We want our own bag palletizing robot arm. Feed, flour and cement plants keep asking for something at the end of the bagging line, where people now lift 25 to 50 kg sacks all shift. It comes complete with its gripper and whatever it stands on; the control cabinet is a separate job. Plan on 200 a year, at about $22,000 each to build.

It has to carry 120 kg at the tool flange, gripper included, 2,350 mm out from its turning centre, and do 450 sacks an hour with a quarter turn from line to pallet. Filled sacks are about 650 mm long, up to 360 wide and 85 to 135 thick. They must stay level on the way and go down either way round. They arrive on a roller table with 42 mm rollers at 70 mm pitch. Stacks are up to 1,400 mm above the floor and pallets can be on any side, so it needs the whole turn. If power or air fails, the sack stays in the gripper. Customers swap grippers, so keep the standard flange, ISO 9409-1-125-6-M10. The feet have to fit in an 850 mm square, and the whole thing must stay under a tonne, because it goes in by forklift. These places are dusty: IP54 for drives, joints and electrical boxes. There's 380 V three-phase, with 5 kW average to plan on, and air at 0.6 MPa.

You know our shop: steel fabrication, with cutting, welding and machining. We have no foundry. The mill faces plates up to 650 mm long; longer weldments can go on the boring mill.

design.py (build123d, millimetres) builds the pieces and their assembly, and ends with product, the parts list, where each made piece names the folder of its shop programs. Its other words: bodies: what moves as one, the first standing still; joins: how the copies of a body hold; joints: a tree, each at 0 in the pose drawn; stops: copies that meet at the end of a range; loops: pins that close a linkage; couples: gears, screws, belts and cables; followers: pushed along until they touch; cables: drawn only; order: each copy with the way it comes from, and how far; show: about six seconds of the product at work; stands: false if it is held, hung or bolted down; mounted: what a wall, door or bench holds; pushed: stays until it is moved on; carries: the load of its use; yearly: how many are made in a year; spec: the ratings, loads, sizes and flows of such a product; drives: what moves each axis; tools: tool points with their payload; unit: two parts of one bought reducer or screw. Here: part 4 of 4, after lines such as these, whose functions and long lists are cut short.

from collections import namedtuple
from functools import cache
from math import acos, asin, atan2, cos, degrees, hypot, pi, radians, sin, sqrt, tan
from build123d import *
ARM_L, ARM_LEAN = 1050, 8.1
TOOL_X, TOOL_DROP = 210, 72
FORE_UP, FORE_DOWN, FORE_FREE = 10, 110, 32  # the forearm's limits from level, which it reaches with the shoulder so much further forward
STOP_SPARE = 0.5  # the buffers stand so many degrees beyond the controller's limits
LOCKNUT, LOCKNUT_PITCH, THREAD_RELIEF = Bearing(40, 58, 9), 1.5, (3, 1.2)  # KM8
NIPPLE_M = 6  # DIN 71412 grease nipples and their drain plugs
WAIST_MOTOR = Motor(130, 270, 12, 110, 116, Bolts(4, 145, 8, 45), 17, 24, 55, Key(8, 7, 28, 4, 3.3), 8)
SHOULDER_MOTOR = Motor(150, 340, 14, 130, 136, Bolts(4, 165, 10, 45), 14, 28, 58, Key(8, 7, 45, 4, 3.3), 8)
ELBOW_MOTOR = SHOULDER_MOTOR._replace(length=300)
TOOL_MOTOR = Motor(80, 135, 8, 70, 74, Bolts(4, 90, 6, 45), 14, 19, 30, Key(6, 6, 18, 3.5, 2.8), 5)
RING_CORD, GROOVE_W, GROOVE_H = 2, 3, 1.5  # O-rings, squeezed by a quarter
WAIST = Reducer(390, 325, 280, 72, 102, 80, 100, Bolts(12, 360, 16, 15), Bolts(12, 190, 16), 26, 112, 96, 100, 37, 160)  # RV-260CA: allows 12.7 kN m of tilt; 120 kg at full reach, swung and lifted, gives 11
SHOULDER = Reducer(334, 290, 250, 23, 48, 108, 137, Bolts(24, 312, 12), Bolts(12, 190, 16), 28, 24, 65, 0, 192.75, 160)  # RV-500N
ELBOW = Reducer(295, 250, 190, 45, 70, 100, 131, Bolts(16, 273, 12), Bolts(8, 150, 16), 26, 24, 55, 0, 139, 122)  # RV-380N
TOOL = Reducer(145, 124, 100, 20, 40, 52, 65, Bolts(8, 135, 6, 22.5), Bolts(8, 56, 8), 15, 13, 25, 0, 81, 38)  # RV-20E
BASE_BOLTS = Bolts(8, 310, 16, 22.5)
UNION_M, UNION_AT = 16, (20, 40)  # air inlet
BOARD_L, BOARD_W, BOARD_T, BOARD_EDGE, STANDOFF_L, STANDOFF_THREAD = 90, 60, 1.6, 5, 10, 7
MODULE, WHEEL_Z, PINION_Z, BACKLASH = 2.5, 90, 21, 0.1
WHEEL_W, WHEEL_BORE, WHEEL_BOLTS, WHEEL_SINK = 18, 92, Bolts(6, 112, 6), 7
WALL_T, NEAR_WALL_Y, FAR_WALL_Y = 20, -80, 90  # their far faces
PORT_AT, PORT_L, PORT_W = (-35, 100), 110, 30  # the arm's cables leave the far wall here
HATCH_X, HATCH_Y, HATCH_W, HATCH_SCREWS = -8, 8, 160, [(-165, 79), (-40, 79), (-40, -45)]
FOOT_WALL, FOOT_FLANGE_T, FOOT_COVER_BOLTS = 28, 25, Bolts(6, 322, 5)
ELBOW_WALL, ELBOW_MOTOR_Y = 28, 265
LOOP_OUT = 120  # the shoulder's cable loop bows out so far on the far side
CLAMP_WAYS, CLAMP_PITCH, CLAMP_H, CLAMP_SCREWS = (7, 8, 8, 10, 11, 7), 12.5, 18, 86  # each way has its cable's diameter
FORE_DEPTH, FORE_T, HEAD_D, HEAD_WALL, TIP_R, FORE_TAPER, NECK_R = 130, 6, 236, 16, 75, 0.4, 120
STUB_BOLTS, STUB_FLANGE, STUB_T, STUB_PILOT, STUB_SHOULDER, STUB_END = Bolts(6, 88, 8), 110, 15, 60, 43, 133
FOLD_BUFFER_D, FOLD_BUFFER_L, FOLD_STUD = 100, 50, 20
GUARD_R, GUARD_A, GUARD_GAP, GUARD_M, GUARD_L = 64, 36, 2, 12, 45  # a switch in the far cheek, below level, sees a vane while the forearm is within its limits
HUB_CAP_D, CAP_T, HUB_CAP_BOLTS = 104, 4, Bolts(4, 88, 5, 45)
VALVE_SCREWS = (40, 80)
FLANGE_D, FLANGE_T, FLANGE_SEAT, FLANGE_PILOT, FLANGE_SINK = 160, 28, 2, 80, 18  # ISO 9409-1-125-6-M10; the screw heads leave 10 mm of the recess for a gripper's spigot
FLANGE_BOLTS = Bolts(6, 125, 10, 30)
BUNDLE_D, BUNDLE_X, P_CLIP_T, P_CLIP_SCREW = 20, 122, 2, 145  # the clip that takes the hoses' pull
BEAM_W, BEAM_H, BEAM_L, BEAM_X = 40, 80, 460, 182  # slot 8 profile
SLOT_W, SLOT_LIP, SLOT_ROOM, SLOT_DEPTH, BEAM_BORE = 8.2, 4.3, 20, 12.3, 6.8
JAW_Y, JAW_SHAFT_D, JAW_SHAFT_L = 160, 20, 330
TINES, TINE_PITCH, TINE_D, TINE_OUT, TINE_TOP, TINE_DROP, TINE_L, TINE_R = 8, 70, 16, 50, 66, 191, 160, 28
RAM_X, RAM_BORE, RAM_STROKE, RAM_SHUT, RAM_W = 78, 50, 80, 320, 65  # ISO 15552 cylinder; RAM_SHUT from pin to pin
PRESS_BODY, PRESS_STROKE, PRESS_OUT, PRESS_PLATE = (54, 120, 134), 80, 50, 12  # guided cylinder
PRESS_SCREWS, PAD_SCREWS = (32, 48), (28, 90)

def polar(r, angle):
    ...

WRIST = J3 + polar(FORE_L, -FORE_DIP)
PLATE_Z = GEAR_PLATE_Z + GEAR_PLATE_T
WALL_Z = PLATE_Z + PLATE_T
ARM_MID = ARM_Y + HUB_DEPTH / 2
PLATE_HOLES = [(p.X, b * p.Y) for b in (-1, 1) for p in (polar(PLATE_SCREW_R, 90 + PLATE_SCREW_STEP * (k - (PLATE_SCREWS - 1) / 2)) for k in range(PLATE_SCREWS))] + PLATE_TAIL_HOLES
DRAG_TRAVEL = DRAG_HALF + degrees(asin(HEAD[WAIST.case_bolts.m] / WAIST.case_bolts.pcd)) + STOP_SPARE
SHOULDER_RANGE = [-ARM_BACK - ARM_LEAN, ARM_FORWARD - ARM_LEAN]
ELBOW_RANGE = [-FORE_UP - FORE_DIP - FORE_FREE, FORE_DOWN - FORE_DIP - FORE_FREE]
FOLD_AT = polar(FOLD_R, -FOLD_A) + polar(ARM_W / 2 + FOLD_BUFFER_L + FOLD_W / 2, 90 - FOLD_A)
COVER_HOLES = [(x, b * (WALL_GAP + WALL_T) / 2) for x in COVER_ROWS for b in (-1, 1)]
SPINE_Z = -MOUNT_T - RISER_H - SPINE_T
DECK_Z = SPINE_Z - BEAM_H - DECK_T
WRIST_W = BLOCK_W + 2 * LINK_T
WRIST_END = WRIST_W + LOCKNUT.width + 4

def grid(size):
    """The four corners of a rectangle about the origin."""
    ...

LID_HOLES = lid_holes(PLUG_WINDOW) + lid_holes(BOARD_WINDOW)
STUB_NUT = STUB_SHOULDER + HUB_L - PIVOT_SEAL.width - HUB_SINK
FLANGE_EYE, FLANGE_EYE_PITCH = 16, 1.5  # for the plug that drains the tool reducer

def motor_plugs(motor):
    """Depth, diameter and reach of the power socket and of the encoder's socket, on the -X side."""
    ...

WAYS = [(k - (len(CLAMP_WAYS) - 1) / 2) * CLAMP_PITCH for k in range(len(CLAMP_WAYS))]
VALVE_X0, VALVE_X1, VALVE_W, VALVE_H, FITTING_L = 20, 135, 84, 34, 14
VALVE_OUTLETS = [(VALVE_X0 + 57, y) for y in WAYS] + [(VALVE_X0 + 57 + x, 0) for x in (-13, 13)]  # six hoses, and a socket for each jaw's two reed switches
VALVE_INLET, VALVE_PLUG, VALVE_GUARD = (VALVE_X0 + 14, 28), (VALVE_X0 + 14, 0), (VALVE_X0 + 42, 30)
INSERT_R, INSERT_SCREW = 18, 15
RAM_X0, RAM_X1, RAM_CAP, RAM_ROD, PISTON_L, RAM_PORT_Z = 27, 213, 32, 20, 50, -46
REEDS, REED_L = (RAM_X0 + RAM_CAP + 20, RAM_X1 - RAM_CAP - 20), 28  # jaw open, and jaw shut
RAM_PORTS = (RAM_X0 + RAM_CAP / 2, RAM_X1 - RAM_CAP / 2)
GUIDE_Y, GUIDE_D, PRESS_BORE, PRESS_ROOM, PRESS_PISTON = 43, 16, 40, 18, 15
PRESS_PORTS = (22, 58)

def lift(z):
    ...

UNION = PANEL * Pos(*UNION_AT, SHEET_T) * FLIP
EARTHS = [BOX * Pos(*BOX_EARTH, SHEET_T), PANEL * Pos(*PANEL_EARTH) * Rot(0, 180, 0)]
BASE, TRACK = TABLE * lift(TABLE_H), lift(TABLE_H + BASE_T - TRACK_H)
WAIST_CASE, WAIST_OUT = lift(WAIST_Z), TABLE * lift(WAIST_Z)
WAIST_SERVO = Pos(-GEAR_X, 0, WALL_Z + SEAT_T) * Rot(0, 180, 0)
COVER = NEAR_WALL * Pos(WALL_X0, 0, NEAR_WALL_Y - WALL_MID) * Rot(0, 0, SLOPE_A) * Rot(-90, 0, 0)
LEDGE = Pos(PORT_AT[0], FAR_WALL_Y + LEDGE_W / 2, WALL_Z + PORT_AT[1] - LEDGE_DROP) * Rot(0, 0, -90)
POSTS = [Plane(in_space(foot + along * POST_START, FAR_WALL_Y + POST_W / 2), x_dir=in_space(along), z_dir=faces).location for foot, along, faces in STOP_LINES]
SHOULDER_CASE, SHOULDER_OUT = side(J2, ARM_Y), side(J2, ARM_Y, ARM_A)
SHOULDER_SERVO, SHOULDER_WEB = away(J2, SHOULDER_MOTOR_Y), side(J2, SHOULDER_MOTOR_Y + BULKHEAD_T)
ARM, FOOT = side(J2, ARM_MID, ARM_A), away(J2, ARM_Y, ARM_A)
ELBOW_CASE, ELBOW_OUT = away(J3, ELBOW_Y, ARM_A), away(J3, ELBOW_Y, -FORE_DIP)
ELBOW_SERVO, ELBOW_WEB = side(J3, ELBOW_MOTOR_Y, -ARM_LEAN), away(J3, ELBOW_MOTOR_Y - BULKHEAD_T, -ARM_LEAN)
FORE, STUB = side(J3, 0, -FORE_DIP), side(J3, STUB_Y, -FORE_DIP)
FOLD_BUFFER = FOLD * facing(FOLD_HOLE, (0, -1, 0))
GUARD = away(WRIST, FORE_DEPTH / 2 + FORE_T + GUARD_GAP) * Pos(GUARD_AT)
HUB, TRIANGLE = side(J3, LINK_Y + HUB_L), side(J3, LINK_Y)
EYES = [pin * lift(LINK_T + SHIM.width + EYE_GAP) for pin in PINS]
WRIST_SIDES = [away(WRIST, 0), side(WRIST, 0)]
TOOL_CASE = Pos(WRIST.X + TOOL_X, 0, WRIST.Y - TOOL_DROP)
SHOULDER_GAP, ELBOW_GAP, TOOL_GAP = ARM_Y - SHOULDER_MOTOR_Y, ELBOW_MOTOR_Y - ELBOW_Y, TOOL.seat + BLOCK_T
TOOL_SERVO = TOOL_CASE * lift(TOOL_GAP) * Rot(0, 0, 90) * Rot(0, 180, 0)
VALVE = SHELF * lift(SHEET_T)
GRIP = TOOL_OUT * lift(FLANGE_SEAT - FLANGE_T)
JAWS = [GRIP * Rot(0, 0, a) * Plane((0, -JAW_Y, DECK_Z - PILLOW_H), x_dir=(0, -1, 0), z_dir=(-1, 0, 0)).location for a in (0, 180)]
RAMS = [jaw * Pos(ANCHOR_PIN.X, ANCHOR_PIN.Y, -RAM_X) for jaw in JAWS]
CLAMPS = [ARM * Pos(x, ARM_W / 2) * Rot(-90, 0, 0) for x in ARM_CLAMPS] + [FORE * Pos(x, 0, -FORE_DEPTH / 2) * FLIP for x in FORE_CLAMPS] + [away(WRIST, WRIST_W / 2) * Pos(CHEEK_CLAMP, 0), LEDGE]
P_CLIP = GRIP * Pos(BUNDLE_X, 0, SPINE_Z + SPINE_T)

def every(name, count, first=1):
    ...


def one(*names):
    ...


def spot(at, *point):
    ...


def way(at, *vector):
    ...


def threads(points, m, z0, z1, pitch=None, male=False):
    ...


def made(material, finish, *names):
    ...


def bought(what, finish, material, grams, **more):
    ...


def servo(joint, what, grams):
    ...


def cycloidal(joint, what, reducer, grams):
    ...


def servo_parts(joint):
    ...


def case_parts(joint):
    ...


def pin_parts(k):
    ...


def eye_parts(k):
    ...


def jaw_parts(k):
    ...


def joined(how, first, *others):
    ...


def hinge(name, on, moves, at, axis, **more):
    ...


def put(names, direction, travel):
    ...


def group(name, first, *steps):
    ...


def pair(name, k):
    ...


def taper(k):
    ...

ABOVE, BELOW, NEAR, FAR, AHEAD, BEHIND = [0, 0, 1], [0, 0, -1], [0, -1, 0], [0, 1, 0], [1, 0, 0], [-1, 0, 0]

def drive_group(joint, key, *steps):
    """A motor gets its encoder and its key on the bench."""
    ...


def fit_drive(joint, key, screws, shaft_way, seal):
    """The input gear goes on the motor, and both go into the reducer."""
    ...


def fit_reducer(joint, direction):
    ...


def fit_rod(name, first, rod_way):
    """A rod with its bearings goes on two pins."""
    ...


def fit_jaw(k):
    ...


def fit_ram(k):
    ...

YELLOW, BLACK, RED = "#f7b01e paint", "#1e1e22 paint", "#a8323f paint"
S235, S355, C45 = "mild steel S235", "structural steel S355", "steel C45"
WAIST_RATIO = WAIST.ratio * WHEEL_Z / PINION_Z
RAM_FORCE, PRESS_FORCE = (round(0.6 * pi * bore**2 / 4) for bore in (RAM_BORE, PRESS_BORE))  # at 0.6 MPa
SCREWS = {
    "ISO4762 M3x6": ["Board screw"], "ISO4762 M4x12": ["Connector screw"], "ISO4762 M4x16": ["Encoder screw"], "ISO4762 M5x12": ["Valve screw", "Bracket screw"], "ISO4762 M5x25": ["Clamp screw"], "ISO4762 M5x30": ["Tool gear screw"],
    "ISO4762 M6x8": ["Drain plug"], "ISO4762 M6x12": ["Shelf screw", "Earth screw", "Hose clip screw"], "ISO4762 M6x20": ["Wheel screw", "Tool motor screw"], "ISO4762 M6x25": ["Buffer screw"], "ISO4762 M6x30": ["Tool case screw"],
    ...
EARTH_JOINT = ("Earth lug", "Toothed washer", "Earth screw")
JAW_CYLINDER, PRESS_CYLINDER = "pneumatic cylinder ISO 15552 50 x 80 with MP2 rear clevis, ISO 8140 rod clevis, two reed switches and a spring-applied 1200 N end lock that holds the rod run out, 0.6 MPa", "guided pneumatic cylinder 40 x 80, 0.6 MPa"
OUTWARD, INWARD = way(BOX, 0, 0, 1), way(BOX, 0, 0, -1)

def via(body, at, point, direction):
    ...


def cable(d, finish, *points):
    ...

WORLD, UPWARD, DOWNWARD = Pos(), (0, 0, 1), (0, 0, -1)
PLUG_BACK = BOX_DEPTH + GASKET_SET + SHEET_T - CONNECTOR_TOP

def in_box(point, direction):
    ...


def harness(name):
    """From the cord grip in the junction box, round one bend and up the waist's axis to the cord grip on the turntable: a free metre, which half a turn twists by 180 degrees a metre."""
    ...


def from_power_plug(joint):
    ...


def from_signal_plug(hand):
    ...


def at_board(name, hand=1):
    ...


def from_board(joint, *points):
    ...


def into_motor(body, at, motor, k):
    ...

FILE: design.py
def to_shoulder_motor(k):
    """Its two plugs are angled downward."""
    depth, d, reach = motor_plugs(SHOULDER_MOTOR)[k]
    return [via("turntable", WORLD, (45 + 10 * k, -65 - 0.55 * depth, 1005), (0.35, -0.55, 0.75)), via("turntable", SHOULDER_SERVO, (10 - reach, 0.38 * d, -depth), (0, -1, 0))]


def through_clamp(body, at, k, hand=1):
    return via(body, at, (0, WAYS[k], CLAMP_H / 2), (hand, 0, 0))


def up_the_arm(k):
    """Out of the far wall and through the clamp on its ledge, in a loop that is long enough to wrap round the arm's foot and its stop lug, and through the arm's three clamps."""
    x, y, z = PORT_AT[0], ARM_MID + WAYS[k], WALL_Z + PORT_AT[1]
    return [
        via("turntable", WORLD, (x + WAYS[k], FAR_WALL_Y - WALL_T - 2, z - 6), (0, 1, 0)), through_clamp("turntable", LEDGE, k, -1), via("turntable", WORLD, (x - 100, y + LOOP_OUT, z - 25), (-1, 0.3, 0)),
        via("turntable", WORLD, (-215, y + LOOP_OUT, z + 75), (0, -0.2, 1)), via("lower arm", ARM, (30, 205, -WAYS[k]), (1, -0.55, 0)), *[through_clamp("lower arm", at, k) for at in CLAMPS[:3]],
    ]


def to_elbow_motor(k):
    z = ARM_MID - ELBOW_MOTOR_Y - motor_plugs(ELBOW_MOTOR)[k][0]
    return [via("lower arm", ARM, (ARM_L - 125, 165, -120 - 30 * k), (0.4, 0.3, -1)), via("lower arm", ARM, (ARM_L - 55, 190, z + 20), (1, -0.1, -0.7)), into_motor("lower arm", ELBOW_SERVO, ELBOW_MOTOR, k)]


def along_the_forearm(k):
    """Over the elbow, in a bight on the far side that lets it fold; through the forearm's three clamps, and under its fold stop; and in another bight past the wrist pivot."""
    w, r, y = WAYS[k], ELBOW.body / 2 + 18 - 10 * (k // 2), FORE_DEPTH / 2 + 27 - 11 * (k % 2)
    return [
        via("lower arm", ARM, (ARM_L - 30, 172, -35 - w), (1, 0.1, -0.8)), via("lower arm", ARM, (ARM_L + 90, 125, -185 - w), (1, -0.7, 0)), via("lower arm", ARM, (ARM_L + r + 26, 50, ARM_MID - y - 42), (0.1, -0.55, 1)),
        via("lower arm", ARM, (ARM_L + r - 3, -42, ARM_MID - y), (-0.45, -1, 0)), via("forearm", FORE, (r - 15, 70, -y), (0.55, -0.85, 0)), through_clamp("forearm", CLAMPS[3], k),
        via("forearm", FORE, (FOLD_AT.X, -50 - w, -(FORE_DEPTH + CLAMP_H) / 2), (1, 0, 0)), *[through_clamp("forearm", at, k) for at in CLAMPS[4:6]],
        on_wrist((-70, 195, 50 - w), (1, 0, -0.4)), through_clamp("wrist", CLAMPS[6], k),
    ]


def on_wrist(point, direction):
    return via("wrist", Pos(WRIST.X, 0, WRIST.Y), point, direction)


def to_tool_motor(k, x):
    z = TOOL_GAP - TOOL_DROP + motor_plugs(TOOL_MOTOR)[k][0]
    return [on_wrist((x, 112, z - 45), (0.5, 0.1, 1)), into_motor("wrist", TOOL_SERVO, TOOL_MOTOR, k)]


def to_valve(fitting, x, z):
    return [on_wrist((x, 128, 45), (0.6, 0.1, 1)), on_wrist((x + 72, 92, z), (1, -0.9, 0)), via("wrist", VALVE, (*fitting, VALVE_H + FITTING_L), DOWNWARD)]


# Six hoses and two switch leads run as one bundle from the valves to the clip on the gripper. Its metre of slack wraps once round the flange, either way.
STRANDS = [polar(6.2, a) for a in (180, 120, 240, 60, 300, 0)] + [polar(8.5, a) for a in (90, 270)]
SLACK = [((172, 0, 150), (0.45, 0, 1)), ((228, 0, 182), (1, 0, -0.1)), ((262, 0, 105), (-0.2, 0, -1)), ((200, 45, 2), (-1, 1, -0.3)), ((115, 205, -6), (-0.5, 1, 0)), ((55, 245, -10), (-1, 0, 0)),
         ((15, 190, -16), (0.2, -1, -0.1)), ((95, 95, -30), (0.7, -1, 0))]
CLIP_WAY = (0, 0, BUNDLE_D / 2 + P_CLIP_T), (0, -1, 0)


def bundled(k):
    path, across = [via("wrist", VALVE, (*VALVE_OUTLETS[k], VALVE_H + FITTING_L), UPWARD)], Vector(0, 1, 0)
    for body, point, direction in [*[via("wrist", TOOL_CASE, *place) for place in SLACK], via("gripper", P_CLIP, *CLIP_WAY)]:
        along = Vector(direction)
        across = (across - along * across.dot(along)).normalized()
        path.append(via(body, WORLD, Vector(point) + across * STRANDS[k].X + along.cross(across) * STRANDS[k].Y, direction))
    return path


def hose(k, *points):
    return cable(6, "#d9c04a plastic", *bundled(k), *[via("gripper", GRIP, p, d) for p, d in points[:-1]], points[-1])


def ram_port(k, front):
    return via(("near barrel", "far barrel")[k], RAMS[k], *(((RAM_PORTS[1] + FITTING_L, 0, RAM_PORT_Z), (-1, 0, 0)) if front else ((RAM_PORTS[0], FITTING_L, RAM_PORT_Z), (0, -1, 0))))


def press_port(k):
    return via("gripper", GRIP, (0, -PRESS_BODY[1] / 2 - FITTING_L, SPINE_Z - PRESS_PORTS[k]), (0, 1, 0))


def at_reed(k, x, z=0):
    return via(("near barrel", "far barrel")[k], RAMS[k], (x, RAM_BORE / 2 + 5, z), (1, 0, 0))


def reed_leads(k, *points):
    """One four-core lead serves both of a jaw's switches."""
    return [
        cable(3, "grey plastic", *bundled(6 + k), *[via("gripper", GRIP, p, d) for p, d in points], at_reed(k, REEDS[1] - REED_L / 2)),
        cable(3, "grey plastic", at_reed(k, REEDS[0] + REED_L / 2, 4), at_reed(k, REEDS[1] - REED_L / 2, 4)),
    ]


product = {
    "name": "Bag palletizing robot, 120 kg",
    "yearly": 200,
    "pieces": {
        **made(S235, BLACK, "Table foot", "Table leg", "Table rail", "Table top", "Junction box", "Connector bracket", "Box lid", "Box back"),
        **made(S355, YELLOW, "Base plate", "Base drum", "Stop block", "Gear plate", "Turntable plate", "Motor seat", "Near wall", "Far wall", "Clamp ledge", "Roof", "Front plate", "Horn", "Shoulder tube", "Shoulder bulkhead",
               "Stop post", "Stop gusset", "Foot tube", "Foot flange", "Stop lug", "Arm side", "Arm back", "Arm front", "Arm rib", "Elbow tube", "Elbow bulkhead", "Forearm side", "Forearm far side", "Forearm rim", "Forearm rib", "Head tube",
               "Head flange", "Fold stop", "Guard vane", "Wrist boss", "Triangle", "Triangle hub", "Rear rod", "Upper rod", "Rod eye", "Lever cheek", "Far cheek", "Wrist block"),
        **made(S235, YELLOW, "Back cover", "Roof hatch", "Foot cover", "Hub cap", "Eye cap", "Valve shelf", "Cable holder"),
        **made(C45, YELLOW, "Rod pin", "Wrist shaft", "Triangle stub"),
        **made(C45, "blackened steel", "Cable tube", "Pin spacer", "Pin washer", "Wrist collar", "Wrist sleeve", "Tool flange"),
        **made(S355, "zinc steel", "Jaw shaft", "Jaw lever", "Cylinder anchor", "Drag block"),
        **made(S355, RED, "Jaw arm"),
        **made("case-hardening steel 16MnCr5", "steel", "Waist wheel", "Waist pinion"),
        **made("aluminium 6061-T6", "aluminium", "Gripper mount", "Riser", "Spine", "Deck"),
        **made("aluminium 6063-T6", "aluminium", "Cross beam"),
        **made("aluminium 5052-H32", "aluminium", "Data plate", "Press pad"),
        **made("stainless steel 304", "stainless steel", "Jaw bar", "Tine"),
        **made("rubber EPDM", "black rubber", "Bracket gasket", "Lid gasket"),
        **made("rubber NBR", "black rubber", "Pad rubber"),
        **made("FR4", "green plastic", "Encoder board"),
        **servo("Waist", "waist AC servo motor 130 mm 400 V 5 kW 15.9 N m at 3000 rpm, 4500 at most, with 24 V brake and thermal protector", 17500),
        **servo("Shoulder", "shoulder AC servo motor 150 mm 400 V 7.3 kW 35 N m at 2000 rpm, 3000 at most, with 24 V 48 N m brake and thermal protector", 26000),
        **servo("Elbow", "elbow AC servo motor 150 mm 400 V 4.8 kW 23 N m at 2000 rpm, 3000 at most, with 24 V 32 N m brake and thermal protector", 22000),
        **servo("Tool", "tool AC servo motor 80 mm 400 V 750 W 2.39 N m, 5000 rpm at most, with 24 V brake and thermal protector", 3000),
        **cycloidal("Waist", "hollow cycloidal reducer RV-260CA, 37:1 from its centre gear", WAIST, 68600),
        **cycloidal("Shoulder", "cycloidal reducer RV-500N, 192.75:1", SHOULDER, 57200),
        **cycloidal("Elbow", "cycloidal reducer RV-380N, 139:1", ELBOW, 44000),
        **cycloidal("Tool", "cycloidal reducer RV-20E, 81:1", TOOL, 4700),
        **{name: {"bought": size} for size, names in SCREWS.items() for name in names},
        **{name: {"bought": size, "finish": YELLOW} for size, names in SCREWS.items() for name in names if name.startswith(("Elbow output", "Elbow case", "Stub", "Hub cap", "Eye cap"))},
        **{name: {"bought": f"ORING {bore}x{RING_CORD}", "material": "rubber NBR"}
           for name, bore in (("Base O-ring", WAIST.ring), ("Foot O-ring", SHOULDER.ring), ("Head O-ring", ELBOW.ring), ("Flange O-ring", TOOL.ring), ("Waist motor O-ring", WAIST_MOTOR.ring), ("Motor O-ring", SHOULDER_MOTOR.ring), ("Tool motor O-ring", TOOL_MOTOR.ring))},
        "Waist motor key": bought("parallel key DIN 6885 A 8x7x28", "steel", "steel", 12),
        "Motor key": bought("parallel key DIN 6885 A 8x7x45", "steel", "steel", 19),
        "Tool motor key": bought("parallel key DIN 6885 A 6x6x18", "steel", "steel", 5),
        "Jaw key": bought("parallel key DIN 6885 A 6x6x20", "steel", "steel", 5),
        "Gear bearing inner ring": bought("ball bearing 61817, 85 x 110 x 13", "chrome", "steel", 100),
        "Gear bearing outer ring": bought("ball bearing 61817, 85 x 110 x 13", "chrome", "steel", 170),
        "Wave spring": bought("wave spring for a 110 mm bearing, 4.5 high when free, 300 N at 2", "blackened steel", "spring steel", 12),
        "Rod bearing inner ring": bought("sealed ball bearing 6005-2RS, 25 x 47 x 12", "chrome", "steel", 25),
        "Rod bearing outer ring": bought("sealed ball bearing 6005-2RS, 25 x 47 x 12", "chrome", "steel", 55),
        "Pin shim": bought("shim ring DIN 988 25 x 35 x 1", "steel", "steel", 4),
        "Pivot bearing cone": bought("taper roller bearing 32008, 40 x 68 x 19", "chrome", "steel", 180),
        "Pivot bearing cup": bought("taper roller bearing 32008, 40 x 68 x 19", "chrome", "steel", 90),
        "Pivot seal": bought("shaft seal DIN 3760 50 x 68 x 8", "black rubber", "rubber NBR", 20),
        "Tube seal": bought("shaft seal DIN 3760 70 x 90 x 10", "black rubber", "rubber NBR", 40),
        "Locknut": bought("locknut KM8 M40x1.5, self-locking", "blackened steel", "steel", 85, threads=threads([(0, 0)], LOCKNUT.bore, 0, LOCKNUT.width, LOCKNUT_PITCH)),
        "Grease nipple": bought("grease nipple DIN 71412 M6", "zinc steel", "steel", 3, threads=threads([(0, 0)], NIPPLE_M, 0, -5.5, male=True)),
        "Flange plug": bought("screw plug DIN 906 M16x1.5", "zinc steel", "steel", 10, threads=threads([(0, 0)], FLANGE_EYE, 0, FLANGE_SINK + FLANGE_SEAT - FLANGE_T, FLANGE_EYE_PITCH, male=True)),
        "Stop buffer": bought("polyurethane buffer pad 75 x 45 x 30, 60 Shore D", "#2a2a2a rubber", "rubber", 120),
        "Waist buffer": bought("polyurethane buffer strip 25 x 46 x 475, 95 Shore A", "#2a2a2a rubber", "rubber", 650),
        "Fold buffer": bought("cellular polyurethane buffer 100 x 50 on a steel plate, with M12 stud", "#2a2a2a rubber", "rubber", 400, threads=threads([(0, 0)], 12, 0, -FOLD_STUD, male=True)),
        "Guard switch": bought("fail-safe inductive switch M12x1, 4 mm, 24 V 20 mA, two channels", "nickel", "brass", 25, threads=threads([(0, 0)], GUARD_M, GUARD_L - 6, 0, 1, male=True)),
        "Standoff": bought("hexagon spacer M3 x 10, male and female", "nickel", "brass", 2, threads=threads([(0, 0)], 3, 0, -STANDOFF_THREAD, male=True) + threads([(0, 0)], 3, STANDOFF_L, STANDOFF_L - STANDOFF_THREAD)),
        "Grommet": bought("oval cable grommet 110 x 30", "black rubber", "rubber EPDM", 25),
        "Cord grip grommet": bought("ten-way split cord grip grommet, 62 mm", "black rubber", "rubber EPDM", 32),
        "Cable clamp": bought("six-way split cable clamp block", "#8a8a8e plastic", "PP", 20),
        "Hose clip": bought("rubber-lined P-clip DIN 3016, 20 mm", "zinc steel", "steel", 14),
        "Toothed washer": bought("toothed lock washer DIN 6798 A 6.4", "zinc steel", "steel", 0.3),
        "Earth lug": bought("ring terminal M6 for the 4 mm2 earth wire", "tin", "copper", 2),
        "Power connector": bought("heavy connector 24B, sealed panel housing with modules: 500 V 6 x 70 A, 3 x 40 A, 6 x 16 A and earth; 16 x 10 A for 24 V", "grey paint", "aluminium", 420),
        "Signal connector": bought("heavy connector 10B, sealed panel housing with insert, 42 x 10 A for 24 V signals", "grey paint", "aluminium", 200),
        "Air inlet": bought("push-in bulkhead union 10 mm, M16x1", "nickel", "brass", 45, threads=threads([(0, 0)], UNION_M, 0, 20, 1, male=True)),
        "Valve island": bought("valve island with two 5/2 bistable solenoid valves 24 V 3 W, non-return valve, lockable hand exhaust valve, silencers and pressure switch", "#d8503c plastic", "aluminium", 620, threads=threads([(x, 0) for x in VALVE_SCREWS], 5, 0, 12)),
        "T-nut": bought("T-slot nut, slot 8, M8", "zinc steel", "steel", 11, threads=threads([(0, 0)], 8, 1, SLOT_LIP + 5)),
        "Pillow block": bought("pillow block bearing UCP204", "#4a4d52 paint", "cast iron", 490),
        "Pillow block insert": bought("pillow block bearing UCP204", "steel", "steel", 160, threads=[{"male": False, "d": 6, "pitch": 1, "from": [0, 1 - INSERT_R, INSERT_SCREW], "to": [0, -JAW_SHAFT_D / 2, INSERT_SCREW]}]),
        "Jaw cylinder": bought(JAW_CYLINDER, "aluminium", "aluminium", 1550),
        "Jaw piston": bought(JAW_CYLINDER, "chrome", "steel", 750),
        "Clevis pin": bought("clevis pin 16 x 36 with groove", "zinc steel", "steel", 66),
        "Anchor pin": bought("clevis pin 12 x 64 with groove", "zinc steel", "steel", 62),
        "Press cylinder": bought(PRESS_CYLINDER, "aluminium", "aluminium", 1800, threads=threads(grid(PRESS_SCREWS), 8, 0, -16)),
        "Press slide": bought(PRESS_CYLINDER, "chrome", "steel", 1100, threads=threads(grid(PAD_SCREWS), 6, 0, PRESS_PLATE)),
    },
    "bodies": {
        "base": one("Base plate"),
        "drag block": one("Drag block"),
        "turntable": [
            *one("Turntable plate", "Gear plate", "Motor seat", "Near wall", "Far wall", "Roof", "Roof hatch", "Front plate", "Horn", "Shoulder tube", "Shoulder bulkhead", "Data plate", "Grommet", "Clamp ledge", "Cable holder", "Cord grip grommet", "Back cover",
                 "Tube seal", "Wave spring", "Stop dog", "Waist O-ring", "Shoulder O-ring", "Motor O-ring"),
            *case_parts("Waist"), *case_parts("Shoulder"), *servo_parts("Waist"), *servo_parts("Shoulder"), *pin_parts(1), "Gear bearing outer ring-2", "Cable clamp-8", *every("Clamp screw", 2, 15),
            *every("Waist case screw", WAIST.case_bolts.n), *every("Shoulder case screw", SHOULDER.case_bolts.n), *every("Turntable screw", len(PLATE_HOLES)), *every("Cover screw", len(COVER_HOLES)), *every("Hatch screw", len(HATCH_SCREWS)),
            *[copy for name in ("Turntable dowel", "Waist motor O-ring", "Grease nipple", "Stop post", "Stop gusset", "Stop buffer") for copy in every(name, 2)],
            *[copy for name in ("Waist motor screw", "Motor screw", "Data plate screw", "Buffer screw") for copy in every(name, 4)],
        ],
        "waist gear": [*one("Waist wheel", "Waist centre gear"), *every("Wheel screw", WHEEL_BOLTS.n), *every("Gear bearing inner ring", 2)],
        "waist rotor": [*one("Waist motor rotor", "Waist pinion", "Waist motor key"), "Pin washer-5", "Pin screw-5"],
        "lower arm": [
            *one("Foot tube", "Foot flange", "Foot cover", "Stop lug", "Arm back", "Arm front", "Elbow tube", "Elbow bulkhead", "Shoulder reducer output", "Foot O-ring", "Elbow O-ring"), *every("Arm side", 2), *every("Arm rib", 2),
            *case_parts("Elbow"), *servo_parts("Elbow"), "Motor O-ring-2", "Grease nipple-3", "Drain plug-2", *every("Motor screw", 4, 5), *every("Cable clamp", 3), *every("Clamp screw", 6),
            *every("Shoulder output screw", SHOULDER.out_bolts.n), *every("Elbow case screw", ELBOW.case_bolts.n), *every("Foot cover screw", FOOT_COVER_BOLTS.n),
        ],
        "shoulder rotor": one("Shoulder motor rotor", "Shoulder input gear", "Shoulder gear screw", "Motor key"),
        "forearm": [
            *one("Head tube", "Head flange", "Forearm rim", "Forearm rib", "Wrist boss", "Triangle stub", "Elbow reducer output", "Locknut", "Forearm side", "Forearm far side", "Head O-ring", "Fold stop", "Fold buffer", "Fold buffer nut", "Guard vane"), "Drain plug-3",
            *every("Pivot bearing cone", 2), *every("Pivot bearing cup", 2, 3), *every("Pivot seal", 2, 2), *every("Cable clamp", 3, 4), *every("Clamp screw", 6, 7),
            *every("Elbow output screw", ELBOW.out_bolts.n), *every("Stub screw", STUB_BOLTS.n),
        ],
        "elbow rotor": [*one("Elbow motor rotor", "Elbow input gear", "Elbow gear screw"), "Motor key-2"],
        "triangle": [*one("Triangle", "Triangle hub", "Hub cap", "Pivot seal"), *every("Hub cap screw", HUB_CAP_BOLTS.n), *every("Pivot bearing cup", 2), *pin_parts(2), *pin_parts(3)],
        "rear rod": ["Rear rod-1", *eye_parts(1), *eye_parts(2)],
        "upper rod": ["Upper rod-1", *eye_parts(3), *eye_parts(4)],
        "wrist": [
            *one("Wrist block", "Lever cheek", "Far cheek", "Wrist shaft", "Valve shelf", "Valve island", "Tool O-ring", "Tool motor O-ring", "Wrist collar", "Wrist sleeve"), "Locknut-2", *every("Pivot bearing cone", 2, 3), *pin_parts(4),
            *case_parts("Tool"), *servo_parts("Tool"), *every("Tool case screw", TOOL.case_bolts.n), *every("Tool motor screw", 4), *every("Shelf screw", 2), *every("Valve screw", 2),
            *one("Guard switch", "Guard nut"), "Grease nipple-4", "Cable clamp-7", *every("Clamp screw", 2, 13),
        ],
        "tool rotor": one("Tool motor rotor", "Tool input gear", "Tool gear screw", "Tool motor key"),
        "gripper": [
            *one("Tool flange", "Tool reducer output", "Flange O-ring", "Flange plug", "Gripper mount", "Spine", "Deck", "Press cylinder", "Hose clip", "Hose clip screw"), "Dowel-3", *every("Tool output screw", TOOL.out_bolts.n), *every("Mount screw", FLANGE_BOLTS.n),
            *every("Riser", 2), *every("Riser screw", 4), *every("Cross beam", 2), *every("T-nut", 10), *every("Spine screw", 4), *every("Press screw", 4), *every("Pillow block", 4), *every("Deck screw", 6), *every("Pillow screw", 8),
            *every("Cylinder anchor", 2), *every("Anchor screw", 4),
        ],
        "near jaw": jaw_parts(1),
        "far jaw": jaw_parts(2),
        "near barrel": one("Jaw cylinder", "Anchor pin", "E-clip"),
        "near piston": one("Jaw piston", "Clevis pin", "Clevis clip"),
        "far barrel": ["Jaw cylinder-2", "Anchor pin-2", "E-clip-2"],
        "far piston": ["Jaw piston-2", "Clevis pin-2", "Clevis clip-2"],
        "pad": [*one("Press slide", "Press pad", "Pad rubber"), *every("Pad screw", 4)],
    },
    # All welds are MAG, but the forks', which are TIG.
    "joins": [
        *[[f"Table foot-{k}", f"Table leg-{k}", "weld"] for k in range(1, 5)],
        *[[f"Table rail-{k}", f"Table leg-{j}", "weld"] for k in range(1, 5) for j in (k, k % 4 + 1)],
        *joined("weld", "Table top-1", *every("Table leg", 4), *every("Table rail", 4)),
        *joined("weld", "Junction box-1", "Box back-1", *every("Table leg", 2)), *joined("weld", "Box back-1", *every("Table leg", 2)), *joined("weld", "Base plate-1", *one("Base drum", "Stop block")), *joined("rests", "Base plate-1", *every("Waist buffer", 2)),
        ["Cable tube-1", "Base plate-1", "press"], ["Cord grip grommet-1", "Cable holder-1", "press"], ["Cord grip grommet-2", "Box back-1", "press"], ["Pad rubber-1", "Press pad-1", "glue"],
        *joined("weld", "Turntable plate-1", *one("Cable holder", "Near wall", "Far wall", "Front plate")),
        *joined("weld", "Shoulder tube-1", *one("Shoulder bulkhead", "Near wall", "Far wall", "Front plate", "Roof")),
        *joined("weld", "Near wall-1", *one("Roof", "Front plate")), *joined("weld", "Far wall-1", *one("Roof", "Front plate", "Clamp ledge"), *every("Stop post", 2), *every("Stop gusset", 2)), *joined("weld", "Roof-1", *one("Horn", "Stop post")),
        *joined("weld", "Foot tube-1", *one("Foot flange", "Stop lug", "Arm back", "Arm front"), *every("Arm side", 2)),
        *joined("weld", "Elbow tube-1", *one("Elbow bulkhead", "Arm back", "Arm front"), *every("Arm side", 2)),
        *joined("weld", "Arm side-1", *one("Arm back", "Arm front"), *every("Arm rib", 2)), *joined("weld", "Arm side-2", *one("Arm back", "Arm front")),
        *joined("weld", "Forearm far side-1", *one("Head tube", "Forearm rim", "Fold stop", "Guard vane", "Wrist boss")), *joined("weld", "Forearm side-1", *one("Head tube", "Forearm rim", "Forearm rib", "Fold stop", "Wrist boss")),
        *joined("weld", "Head tube-1", *one("Head flange", "Forearm rim")),
        ["Triangle hub-1", "Triangle-1", "weld"], *joined("weld", "Rear rod-1", *every("Rod eye", 2)), *joined("weld", "Upper rod-1", *every("Rod eye", 2, 3)),
        *joined("weld", "Wrist block-1", *one("Lever cheek", "Far cheek")),
        *[join for k in (1, 2) for join in ([f"Jaw lever-{k}", f"Jaw shaft-{k}", "weld"], [f"Stop gusset-{k}", f"Stop post-{k}", "weld"])],
        *[join for k in range(4) for join in joined("weld", f"Jaw bar-{k + 1}", *every("Tine", TINES, k // 2 * TINES + 1))],
        *joined("press", "Table top-1", *every("Dowel", 2)), *joined("press", "Gear plate-1", *every("Turntable dowel", 2)), ["Dowel-3", "Tool flange-1", "press"],
        *joined("press", "Waist centre gear-1", *every("Gear bearing inner ring", 2)), ["Gear bearing outer ring-1", "Waist reducer output-1", "press"], ["Tube seal-1", "Turntable plate-1", "press"],
        *joined("press", "Triangle hub-1", *every("Pivot bearing cup", 2), "Pivot seal-1"), *joined("press", "Wrist boss-1", *every("Pivot bearing cup", 2, 3), *every("Pivot seal", 2, 2)),
        *[[f"Rod bearing outer ring-{k}", f"Rod eye-{(k + 1) // 2}", "press"] for k in range(1, 9)],
    ],
    "joints": [
        hinge("waist", "base", "turntable", spot(WAIST_CASE), ABOVE, range=[-180, 180]),
        hinge("drag block", "base", "drag block", spot(TRACK), ABOVE, range=[-DRAG_TRAVEL, DRAG_TRAVEL], lifts_off=True),  # it only rests in its track
        hinge("shoulder", "turntable", "lower arm", spot(SHOULDER_CASE), FAR, range=SHOULDER_RANGE),
        # The forearm's limits are 10 degrees above and 110 below level, so its travel against the lower arm shifts with the shoulder: -40.7 to 47.3 as drawn. The guard switch trips the stop circuit 2 degrees beyond them,
        # 25 before the wrist's parallelogram lies flat, and the fold stop ends the folding. The range stands here at the shoulder's lean at which the forearm has all of its 120 degrees
        hinge("elbow", "lower arm", "forearm", spot(ELBOW_CASE), FAR, range=ELBOW_RANGE, after={"shoulder": FORE_FREE}),
        hinge("triangle pivot", "forearm", "triangle", spot(HUB), FAR),
        hinge("rear rod pivot", "turntable", "rear rod", spot(EYES[0]), FAR),
        hinge("upper rod pivot", "triangle", "upper rod", spot(EYES[2]), FAR),
        hinge("wrist pivot", "forearm", "wrist", spot(WRIST_SIDES[0]), FAR),
        hinge("tool", "wrist", "gripper", spot(TOOL_CASE), ABOVE, range=[-360, 360]),
        hinge("waist gear", "turntable", "waist gear", spot(lift(PLATE_Z)), ABOVE),
        hinge("waist rotor", "turntable", "waist rotor", spot(WAIST_SERVO), ABOVE),
        hinge("shoulder rotor", "turntable", "shoulder rotor", spot(SHOULDER_SERVO), FAR),
        hinge("elbow rotor", "lower arm", "elbow rotor", spot(ELBOW_SERVO), FAR),
        hinge("tool rotor", "wrist", "tool rotor", spot(TOOL_SERVO), ABOVE),
        *[joint for name, jaw, ram in zip(("near", "far"), JAWS, RAMS) for joint in (
            hinge(f"{name} jaw", "gripper", f"{name} jaw", spot(jaw), way(jaw, 0, 0, 1)),
            hinge(f"{name} barrel", "gripper", f"{name} barrel", spot(ram), way(jaw, 0, 0, 1)),
            {"name": f"{name} cylinder", "type": "slide", "on": f"{name} barrel", "moves": f"{name} piston", "at": spot(ram, RAM_X1, 0, 0), "axis": way(ram, -1, 0, 0), "range": [0, RAM_STROKE]},
        )],
        {"name": "press", "type": "slide", "on": "gripper", "moves": "pad", "at": spot(GRIP, 0, 0, DECK_Z), "axis": ABOVE, "range": [PRESS_OUT - PRESS_STROKE, PRESS_OUT]},
    ],
    "stops": [
        *[{"joint": "drag block", "at": hand * DRAG_TRAVEL, "between": ["Drag block-1", f"Waist buffer-{k}"]} for k, hand in ((1, 1), (2, -1))],
        *[{"joint": "shoulder", "at": end + hand * STOP_SPARE, "between": ["Stop lug-1", f"Stop buffer-{k}"]} for k, hand, end in zip((2, 1), (-1, 1), SHOULDER_RANGE)],
        {"joint": "elbow", "at": ELBOW_RANGE[1] + STOP_SPARE, "between": one("Fold buffer", "Arm front")},
        *[{"joint": f"{name} cylinder", "at": at, "between": [f"Jaw piston-{k}", f"Jaw cylinder-{k}"]} for k, name in ((1, "near"), (2, "far")) for at in (0, RAM_STROKE)],
        *[{"joint": "press", "at": at, "between": one("Press slide", "Press cylinder")} for at in (PRESS_OUT - PRESS_STROKE, PRESS_OUT)],
    ],
    "followers": [{"joint": "drag block", "between": one("Drag block", "Stop dog"), "pushed": True}],
    "loops": [
        {"between": ["rear rod", "triangle"], "at": spot(EYES[1]), "axis": FAR},
        {"between": ["upper rod", "wrist"], "at": spot(EYES[3]), "axis": FAR},
        *[{"between": [f"{name} piston", f"{name} jaw"], "at": spot(ram, RAM_SHUT + RAM_STROKE, 0, 0), "axis": way(ram, 0, 0, 1)} for name, ram in zip(("near", "far"), RAMS)],
    ],
    "couples": [
        {"follows": "waist gear", "drive": "waist", "ratio": -WAIST.ratio, "between": one("Waist centre gear", "Waist reducer output"), "unit": True},
        {"follows": "waist rotor", "drive": "waist gear", "ratio": -WHEEL_Z / PINION_Z, "between": one("Waist pinion", "Waist wheel")},
        *[{"follows": f"{joint.lower()} rotor", "drive": joint.lower(), "ratio": reducer.ratio, "between": one(f"{joint} input gear", f"{joint} reducer output"), "unit": True} for joint, reducer in (("Shoulder", SHOULDER), ("Elbow", ELBOW), ("Tool", TOOL))],
    ],

    # Rated: motor torque x ratio x 0.85, or what the reducer bears at a mean 10 rpm if that is less. Peak: three times the motor's share, or what the reducer allows.
    # At these speeds the waist motor runs at 3300 rpm, and those of shoulder and elbow at 2900 rpm with 290 V of back voltage.
    "drives": [
        *[{"joint": joint.lower(), "by": one(f"{joint} motor stator", f"{joint} motor rotor"), "rated": min(round(0.85 * torque * ratio), bears), "peak": min(round(2.55 * torque * ratio), allows), "speed": speed, "brake": True}
          for joint, torque, ratio, bears, allows, speed in (("Waist", 15.9, WAIST_RATIO, 2880, 6370, 125), ("Shoulder", 35, SHOULDER.ratio, 5530, 12250, 90), ("Elbow", 23, ELBOW.ratio, 4200, 9310, 125), ("Tool", 2.39, TOOL.ratio, 188, 412, 285))],
        *[{"joint": f"{name} cylinder", "by": [f"Jaw cylinder-{k}", f"Jaw piston-{k}"], "rated": round(RAM_FORCE * (1 - (RAM_ROD / RAM_BORE) ** 2)), "peak": RAM_FORCE, "speed": 300} for k, name in ((1, "near"), (2, "far"))],
        {"joint": "press", "by": one("Press cylinder", "Press slide"), "rated": round(PRESS_FORCE * (1 - (GUIDE_D / PRESS_BORE) ** 2)), "peak": PRESS_FORCE, "speed": 300},
    ],
    "tools": [{"on": "Tool flange-1", "at": spot(GRIP), "payload_kg": 120}],
    # The cabinet, which is left out, takes 380 V three-phase through a 32 A breaker and holds four servo drives, the fused 24 V 10 A supply and the two-channel stop circuit,
    # which takes the drives' torque off, drops the brakes and cuts the valves' coils. The robot works behind a fence, whose gate and light curtains are in that circuit, as is the guard switch on the wrist.
    # Drive outputs, 0 to 400 V, through the power plug: shoulder 21 A (54 A peak) by 4 x 4 mm2 and elbow 14 A (42 A peak) by 4 x 2.5 mm2, on its six 70 A contacts;
    # waist 12 A (36 A peak) by 4 x 2.5 mm2, on its three of 40 A; tool 2.5 A (8 A peak) by 4 x 0.75 mm2, on three of 16 A.
    # Brakes, 24 V, 1 A each at most, from the drives' brake relays, and thermal protectors, to the drives' inputs: two pairs in each power cable, on the power plug's sixteen 10 A contacts.
    # The cables' earth cores bond the motors, and through them the links; the junction box, with the table, and the connector bracket each have an earth wire.
    # Encoders, 5 V 0.15 A each and a data pair, from the drives: 10 contacts of the signal plug go to the encoder board in the junction box, whose 3.6 V cell keeps the turn counts
    # (a capacitor does so for some minutes while the cell is changed), and a cable from there to each encoder.
    # Wrist, 24 V 0.6 A: 13 contacts of the signal plug (supply, four coils, four reed switches, pressure switch, the guard switch's two channels) by one cable to the valve island, which takes in the switches' leads.
    # Air at 0.6 MPa by one hose. If air or power fails, the valves stay as they are and the end locks keep the jaws shut; the island's hand valve lets the cylinders' air off, and is padlocked for work on the gripper.
    "cables": [
        cable(4, "#9ab82e plastic", in_box((-72, 8, PLUG_BACK), DOWNWARD), in_box((-66, -14, 28), (0, -0.4, -1)), via("base", EARTHS[0], (18, 0, 3), (-1, 0, 0))),
        cable(4, "#9ab82e plastic", in_box((-72, -8, PLUG_BACK), DOWNWARD), in_box((-74, -28, 50), (0, -1, 0)), via("base", EARTHS[1], (18, 0, 3), (-1, 0, 0))),
        cable(9, "black rubber", *from_signal_plug(-1), in_box((60, -64, 50), (1, 0, 0.2)), in_box((125, -40, 62), (0.6, 1, 0)), at_board("signal", -1)),
        cable(11, "black rubber", *from_power_plug("waist"), via("turntable", WORLD, (26, 0, 1020), UPWARD), into_motor("turntable", WAIST_SERVO, WAIST_MOTOR, 0)),
        cable(13, "black rubber", *from_power_plug("shoulder"), via("turntable", WORLD, (-30, -62, 964), (-0.5, -0.85, 0)), via("turntable", WORLD, (-36, -122, 958), (0.45, -1, 0)), *to_shoulder_motor(0)),
        cable(11, "black rubber", *from_power_plug("elbow"), *up_the_arm(4), *to_elbow_motor(0)),
        cable(8, "#b9b5b0 rubber", *from_power_plug("tool"), *up_the_arm(1), *along_the_forearm(1), *to_tool_motor(0, 175)),
        cable(7, "black rubber", *from_board("waist", ((88, -34, 54), (-1, -0.5, 0)), ((-8, -50, 50), (-1, 0.2, 0)), ((-34, -22, 36), (0.2, 1, -0.8))), via("turntable", WORLD, (14, -16, 1100), UPWARD), into_motor("turntable", WAIST_SERVO, WAIST_MOTOR, 1)),
        cable(7, "black rubber", *from_board("shoulder", ((82, -14, 50), (-1, -0.4, -0.2)), ((32, -32, 36), (-1, 0, -0.1))), via("turntable", WORLD, (-42, -45, 950), (-0.6, -1, 0)), via("turntable", WORLD, (-54, -105, 935), (0.1, -1, 0)), *to_shoulder_motor(1)),
        cable(7, "black rubber", *from_board("elbow", ((130, 24, 58), (-1, 0.6, 0)), ((20, 58, 48), (-1, 0, 0)), ((-12, 38, 38), (-0.3, -1, -0.6))), *up_the_arm(5), *to_elbow_motor(1)),
        cable(7, "#b9b5b0 rubber", *from_board("tool", ((125, -14, 66), (-1, 0, 0)), ((55, -14, 58), (-1, 0, -0.3))), *up_the_arm(0), *along_the_forearm(0), *to_tool_motor(1, 155)),
        cable(8, "#b9b5b0 rubber", *from_signal_plug(1), in_box((12, 68, 30), (1, 0, 0)), in_box((42, 36, 40), (-0.3, -1, 0)), *harness("gripper"), *up_the_arm(2), *along_the_forearm(2), *to_valve(VALVE_PLUG, 200, 150)),
        cable(10, "#d9c04a plastic", via("base", UNION, (0, 0, 20), UPWARD), *harness("air"), *up_the_arm(3), *along_the_forearm(3), *to_valve(VALVE_INLET, 220, 115)),
        cable(4, "grey plastic", via("wrist", GUARD, (0, 0, GUARD_L), UPWARD), on_wrist((95, 150, -35), (1, 0, 0)), *to_valve(VALVE_GUARD, 245, 85)),
        hose(0, ((85, -105, -20), (-1, -0.6, 0)), ((15, -112, -42), (-1, 0.3, -0.6)), press_port(0)),
        hose(1, ((90, -118, -22), (-1, -0.7, 0)), ((10, -130, -65), (-0.7, 0.3, -1)), press_port(1)),
        hose(2, ((126, -112, -52), (0, 0, -1)), ram_port(0, True)),
        hose(3, ((80, -135, -12), (-1, -0.7, 0)), ((-85, -165, -18), (-1, 0, -0.3)), ram_port(1, False)),
        hose(4, ((75, -150, -16), (-1, -0.7, 0)), ((-110, -135, -36), (-1, 0.6, -0.3)), ((-152, 10, -53), (0, 1, 0)), ((-138, 31, -69), (0.65, 0, -0.75)), ram_port(1, True)),
        hose(5, ((140, -100, -38), (0.5, 0, -1)), ((152, -62, -60), (0, 1, 0)), ((148, 110, -50), (-0.1, 1, 0.2)), ram_port(0, False)),
        *reed_leads(0, ((122, -88, -32), (0, 0, -1)), ((120, 40, -46), (0, 1, 0)), ((100, 92, -50), (-1, 0, -0.2))),
        *reed_leads(1, ((70, -92, -26), (-1, -0.4, 0)), ((-55, -100, -44), (-1, 0.2, -0.3))),
    ],
    "order": [
        {"put": every("Table foot", 4)}, put(every("Table leg", 4), ABOVE, 50), put("Box back-1", INWARD, 40), put("Junction box-1", OUTWARD, 120), put(every("Table rail", 4), ABOVE, 100), put("Table top-1", ABOVE, 50), put(every("Dowel", 2), ABOVE, 40),
        group("base", "Base plate-1", put("Stop block-1", ABOVE, 60), put("Base drum-1", ABOVE, 100), put("Cable tube-1", ABOVE, 150), put("Drain plug-1", BELOW, 30)),
        put("@base", ABOVE, 50), put(every("Base screw", BASE_BOLTS.n), BELOW, 60), put([*every("Waist buffer", 2), "Drag block-1"], ABOVE, 120), put("Base O-ring-1", ABOVE, 200),
        group("Waist reducer", [*case_parts("Waist"), "Waist reducer output-1"], put("Stop dog-1", BELOW, 100)),
        put("@Waist reducer", ABOVE, 200), put(every("Waist output screw", WAIST.out_bolts.n), BELOW, 80), put("Waist O-ring-1", ABOVE, 100),
        put(pair("Gear bearing", 1), ABOVE, 120), put("Waist centre gear-1", ABOVE, 120), put("Waist wheel-1", ABOVE, 80), put(every("Wheel screw", WHEEL_BOLTS.n), ABOVE, 80), put(pair("Gear bearing", 2), ABOVE, 60),
        put("Gear plate-1", ABOVE, 90), put(every("Waist case screw", WAIST.case_bolts.n), ABOVE, 100), put(every("Turntable dowel", 2), ABOVE, 60), put("Wave spring-1", ABOVE, 60),
        group("shoulder housing", "Shoulder tube-1", put("Shoulder bulkhead-1", NEAR, 100)),
        group("turntable", "Turntable plate-1", put("Cable holder-1", ABOVE, 40), put(one("Near wall", "Far wall"), ABOVE, 50), put("Front plate-1", AHEAD, 50), put("@shoulder housing", NEAR, 400), put("Roof-1", BEHIND, 300), put("Horn-1", ABOVE, 60),
              put([*every("Stop post", 2), "Clamp ledge-1"], FAR, 60), put(every("Stop gusset", 2), FAR, 60), put("Tube seal-1", BELOW, 50)),
        put("@turntable", ABOVE, 60), put(every("Turntable screw", len(PLATE_HOLES)), ABOVE, 70), put("Grease nipple-1", ABOVE, 40),
        {"put": ["Cord grip grommet-1"], "path": [[0, 0, 20], [-450, 0, 0]]}, put("Waist motor O-ring-2", ABOVE, 450), put("Motor seat-1", ABOVE, 450), put("Waist motor O-ring-1", ABOVE, 450),
        drive_group("Waist", "Waist motor key-1", put("Waist pinion-1", BELOW, 60), put("Pin washer-5", BELOW, 30), put("Pin screw-5", BELOW, 40)),
        put("@Waist drive", ABOVE, 500), put(every("Waist motor screw", 4), ABOVE, 470), put("Roof hatch-1", ABOVE, 40), put(every("Hatch screw", len(HATCH_SCREWS)), ABOVE, 30),
        put("Grommet-1", FAR, 60), put("Cable clamp-8", ABOVE, 40), put(every("Clamp screw", 2, 15), ABOVE, 50),
        *[step for k, at in enumerate(POSTS) for step in (put(f"Stop buffer-{k + 1}", way(at, 0, 0, 1), 40), put(every("Buffer screw", 2, 2 * k + 1), way(at, 0, 0, 1), 60))],
        *fit_reducer("Shoulder", FAR), put(every("Shoulder case screw", SHOULDER.case_bolts.n), FAR, 80),
        group("arm foot", "Foot tube-1", put("Foot flange-1", NEAR, 50)), group("arm head", "Elbow tube-1", put("Elbow bulkhead-1", FAR, 80)),
        group("lower arm", "Arm side-1", put(["@arm foot"], NEAR, 150), put(["@arm head"], NEAR, 150), put(every("Arm rib", 2), NEAR, 150), put(one("Arm back", "Arm front"), NEAR, 150), put("Arm side-2", NEAR, 60), put("Stop lug-1", BELOW, 80),
              put("Foot O-ring-1", NEAR, 30), put("Drain plug-2", FAR, 130)),
        put("@lower arm", FAR, 200), put(every("Shoulder output screw", SHOULDER.out_bolts.n), FAR, 180), put("Foot cover-1", FAR, 30), put(every("Foot cover screw", FOOT_COVER_BOLTS.n), FAR, 30),
        put("Grease nipple-2", NEAR, 100), *fit_drive("Shoulder", "Motor key-1", every("Motor screw", 4), FAR, "Motor O-ring-1"),
        *fit_reducer("Elbow", NEAR), put(every("Elbow case screw", ELBOW.case_bolts.n), NEAR, 100),
        group("forearm head", "Head tube-1", put("Head flange-1", FAR, 50)),
        group("forearm", "Forearm side-1", put("@forearm head", FAR, 150), put("Forearm rim-1", FAR, 150), put(one("Forearm rib", "Fold stop"), FAR, 150), put("Forearm far side-1", FAR, 220), put("Wrist boss-1", NEAR, 170), put("Guard vane-1", FAR, 30),
              put("Fold buffer-1", way(FOLD_BUFFER, 0, 0, 1), 40), {"put": ["Fold buffer nut-1"], "path": [[16 * v for v in way(FOLD_BUFFER, 0, 0, -1)], [0, 80, 0]]}, put("Head O-ring-1", FAR, 30),
              put(taper(3), NEAR, 50), put(taper(4), FAR, 50), put("Pivot seal-2", NEAR, 30), put("Pivot seal-3", FAR, 30), put("Wrist collar-1", NEAR, 30),
              put(every("Cable clamp", 3, 4), FAR, 40), put(every("Clamp screw", 6, 7), FAR, 50)),
        put("@forearm", NEAR, 100), put(every("Elbow output screw", ELBOW.out_bolts.n), NEAR, 200),
        put("Grease nipple-3", FAR, 80), *fit_drive("Elbow", "Motor key-2", every("Motor screw", 4, 5), NEAR, "Motor O-ring-2"),
        put("Triangle stub-1", NEAR, 150), put(every("Stub screw", STUB_BOLTS.n), NEAR, 170),
        group("triangle", "Triangle-1", put("Triangle hub-1", FAR, 30), put(taper(1), FAR, 50), put("Pivot seal-1", FAR, 30), put(taper(2), NEAR, 70)),
        put("@triangle", NEAR, 130), put(["Locknut-1", "Drain plug-3"], NEAR, 50), put("Hub cap-1", NEAR, 30), put(every("Hub cap screw", HUB_CAP_BOLTS.n), NEAR, 30),
        group("wrist", "Wrist block-1", put("Lever cheek-1", NEAR, 30), put("Far cheek-1", FAR, 30), put("Grease nipple-4", BEHIND, 40)),
        put("@wrist", AHEAD, 200), put("Wrist sleeve-1", FAR, 50), put("Wrist shaft-1", NEAR, 230), put("Locknut-2", FAR, 40), put("Guard switch-1", FAR, 50), put("Guard nut-1", FAR, 40),
        *fit_rod("Rear rod", 1, FAR), *fit_rod("Upper rod", 3, NEAR),
        *fit_reducer("Tool", BELOW), put(every("Tool case screw", TOOL.case_bolts.n), BELOW, 60), *fit_drive("Tool", "Tool motor key-1", every("Tool motor screw", 4), BELOW, "Tool motor O-ring-1"),
        put("Valve shelf-1", AHEAD, 40), put(every("Shelf screw", 2), AHEAD, 130), put("Valve island-1", ABOVE, 90), put(every("Valve screw", 2), BELOW, 30),
        group("tool flange", "Tool flange-1", put("Flange O-ring-1", ABOVE, 30), put("Flange plug-1", BELOW, 30)),
        put("@tool flange", BELOW, 40), put(every("Tool output screw", TOOL.out_bolts.n), BELOW, 50), put("Dowel-3", BELOW, 40),
        put("Gripper mount-1", BELOW, 40), put(every("Mount screw", FLANGE_BOLTS.n), BELOW, 50),
        group("gripper frame", every("Cross beam", 2), put(every("T-nut", 10), way(GRIP, 0, 1, 0), BEAM_L + 20), put("Spine-1", ABOVE, 30), put(one("Press cylinder", "Press slide"), BELOW, 100), put(every("Spine screw", 4) + every("Press screw", 4), ABOVE, 40),
              put(every("Riser", 2), ABOVE, 40), put("Hose clip-1", ABOVE, 30), put("Hose clip screw-1", ABOVE, 30)),
        *fit_jaw(1), *fit_jaw(2),
        group("deck", "Deck-1", put(every("Cylinder anchor", 2), ABOVE, 40), put(every("Anchor screw", 4), BELOW, 40), put("@jaw 1", BELOW, 150), put("@jaw 2", BELOW, 150), put(every("Pillow screw", 8), BELOW, 60), *fit_ram(1), *fit_ram(2)),
        group("pad", "Press pad-1", put("Pad rubber-1", BELOW, 20)),
        group("gripper", "@gripper frame", put("@deck", BELOW, 200), put(every("Deck screw", 6), BELOW, 40), put("@pad", BELOW, 60), put(every("Pad screw", 4), BELOW, 30),
              put("@fork 1", BELOW, 200), put("@fork 2", BELOW, 200), put(every("Jaw screw", 4), way(JAWS[0], 1, 0, 0), 50), put(every("Jaw screw", 4, 5), way(JAWS[1], 1, 0, 0), 50)),
        put("@gripper", BELOW, 60), put(every("Riser screw", 4), BELOW, 270),
        put(every("Cable clamp", 3), way(ARM, 0, 1, 0), 40), put(every("Clamp screw", 6), way(ARM, 0, 1, 0), 50), put("Cable clamp-7", FAR, 40), put(every("Clamp screw", 2, 13), FAR, 50),
        put("Cord grip grommet-2", INWARD, 40), put(every("Standoff", 4), OUTWARD, 100), put("Encoder board-1", OUTWARD, 100), put(every("Board screw", 4), OUTWARD, 100),
        *[put(f"{name}-1", OUTWARD, 100) for name in EARTH_JOINT], put("Earth nut-1", INWARD, 30),
        group("connectors", "Connector bracket-1", put(one("Power connector", "Signal connector"), OUTWARD, 40), put(every("Connector screw", 8), OUTWARD, 50), put(every("Connector nut", 8), INWARD, 30),
              put("Air inlet-1", OUTWARD, 60), put("Air inlet nut-1", INWARD, 40), *[put(f"{name}-2", INWARD, 30) for name in EARTH_JOINT], put("Earth nut-2", OUTWARD, 30)),
        put(one("Bracket gasket", "Lid gasket"), OUTWARD, 20), put("@connectors", OUTWARD, 50), put("Box lid-1", OUTWARD, 30), put(every("Bracket screw", len(LID_HOLES)), OUTWARD, 50),
        put("Back cover-1", BEHIND, 200), put(every("Cover screw", len(COVER_HOLES)), way(COVER, 0, 0, 1), 40),
        put("Data plate-1", NEAR, 30), put(every("Data plate screw", 4), NEAR, 30),
    ],
    "show": [
        {"move": {"waist": -60, "tool": 90, "shoulder": 5, "elbow": -15}, "seconds": 1.4},
        {"move": {"shoulder": 45, "elbow": -22}, "seconds": 1.2},
        {"move": {"near cylinder": RAM_STROKE, "far cylinder": RAM_STROKE, "press": PRESS_OUT}, "seconds": 0.6},
        {"move": {"shoulder": -15, "elbow": 5}, "seconds": 1.1},
        {"move": {"waist": 0, "tool": 0, "shoulder": 0, "elbow": 0}, "seconds": 1.2},
        {"move": {"near cylinder": 0, "far cylinder": 0, "press": 0}, "seconds": 0.6},
    ],
    "carries": [{"on": every("Tine", 2 * TINES), "newtons": 500}],
    "stands": False,
    "mounted": every("Table foot", 4),
    # IP54 is that of the junction box with the encoder board, the motors, the reducers and the pivots. Only sheathed cables and the waist motor lie behind the turntable's open window.
    "spec": {"grams": 810000, "volts": 380, "watts": 5000, "ip": 54, "mates": [["Tool flange-1", "PCD 125"]]},
}
for name, z0, z1 in (("Triangle stub", STUB_NUT, STUB_END), ("Wrist shaft", WRIST_W, WRIST_END)):
    product["pieces"][name]["threads"] = threads([(0, 0)], LOCKNUT.bore, z0, z1, LOCKNUT_PITCH, male=True)
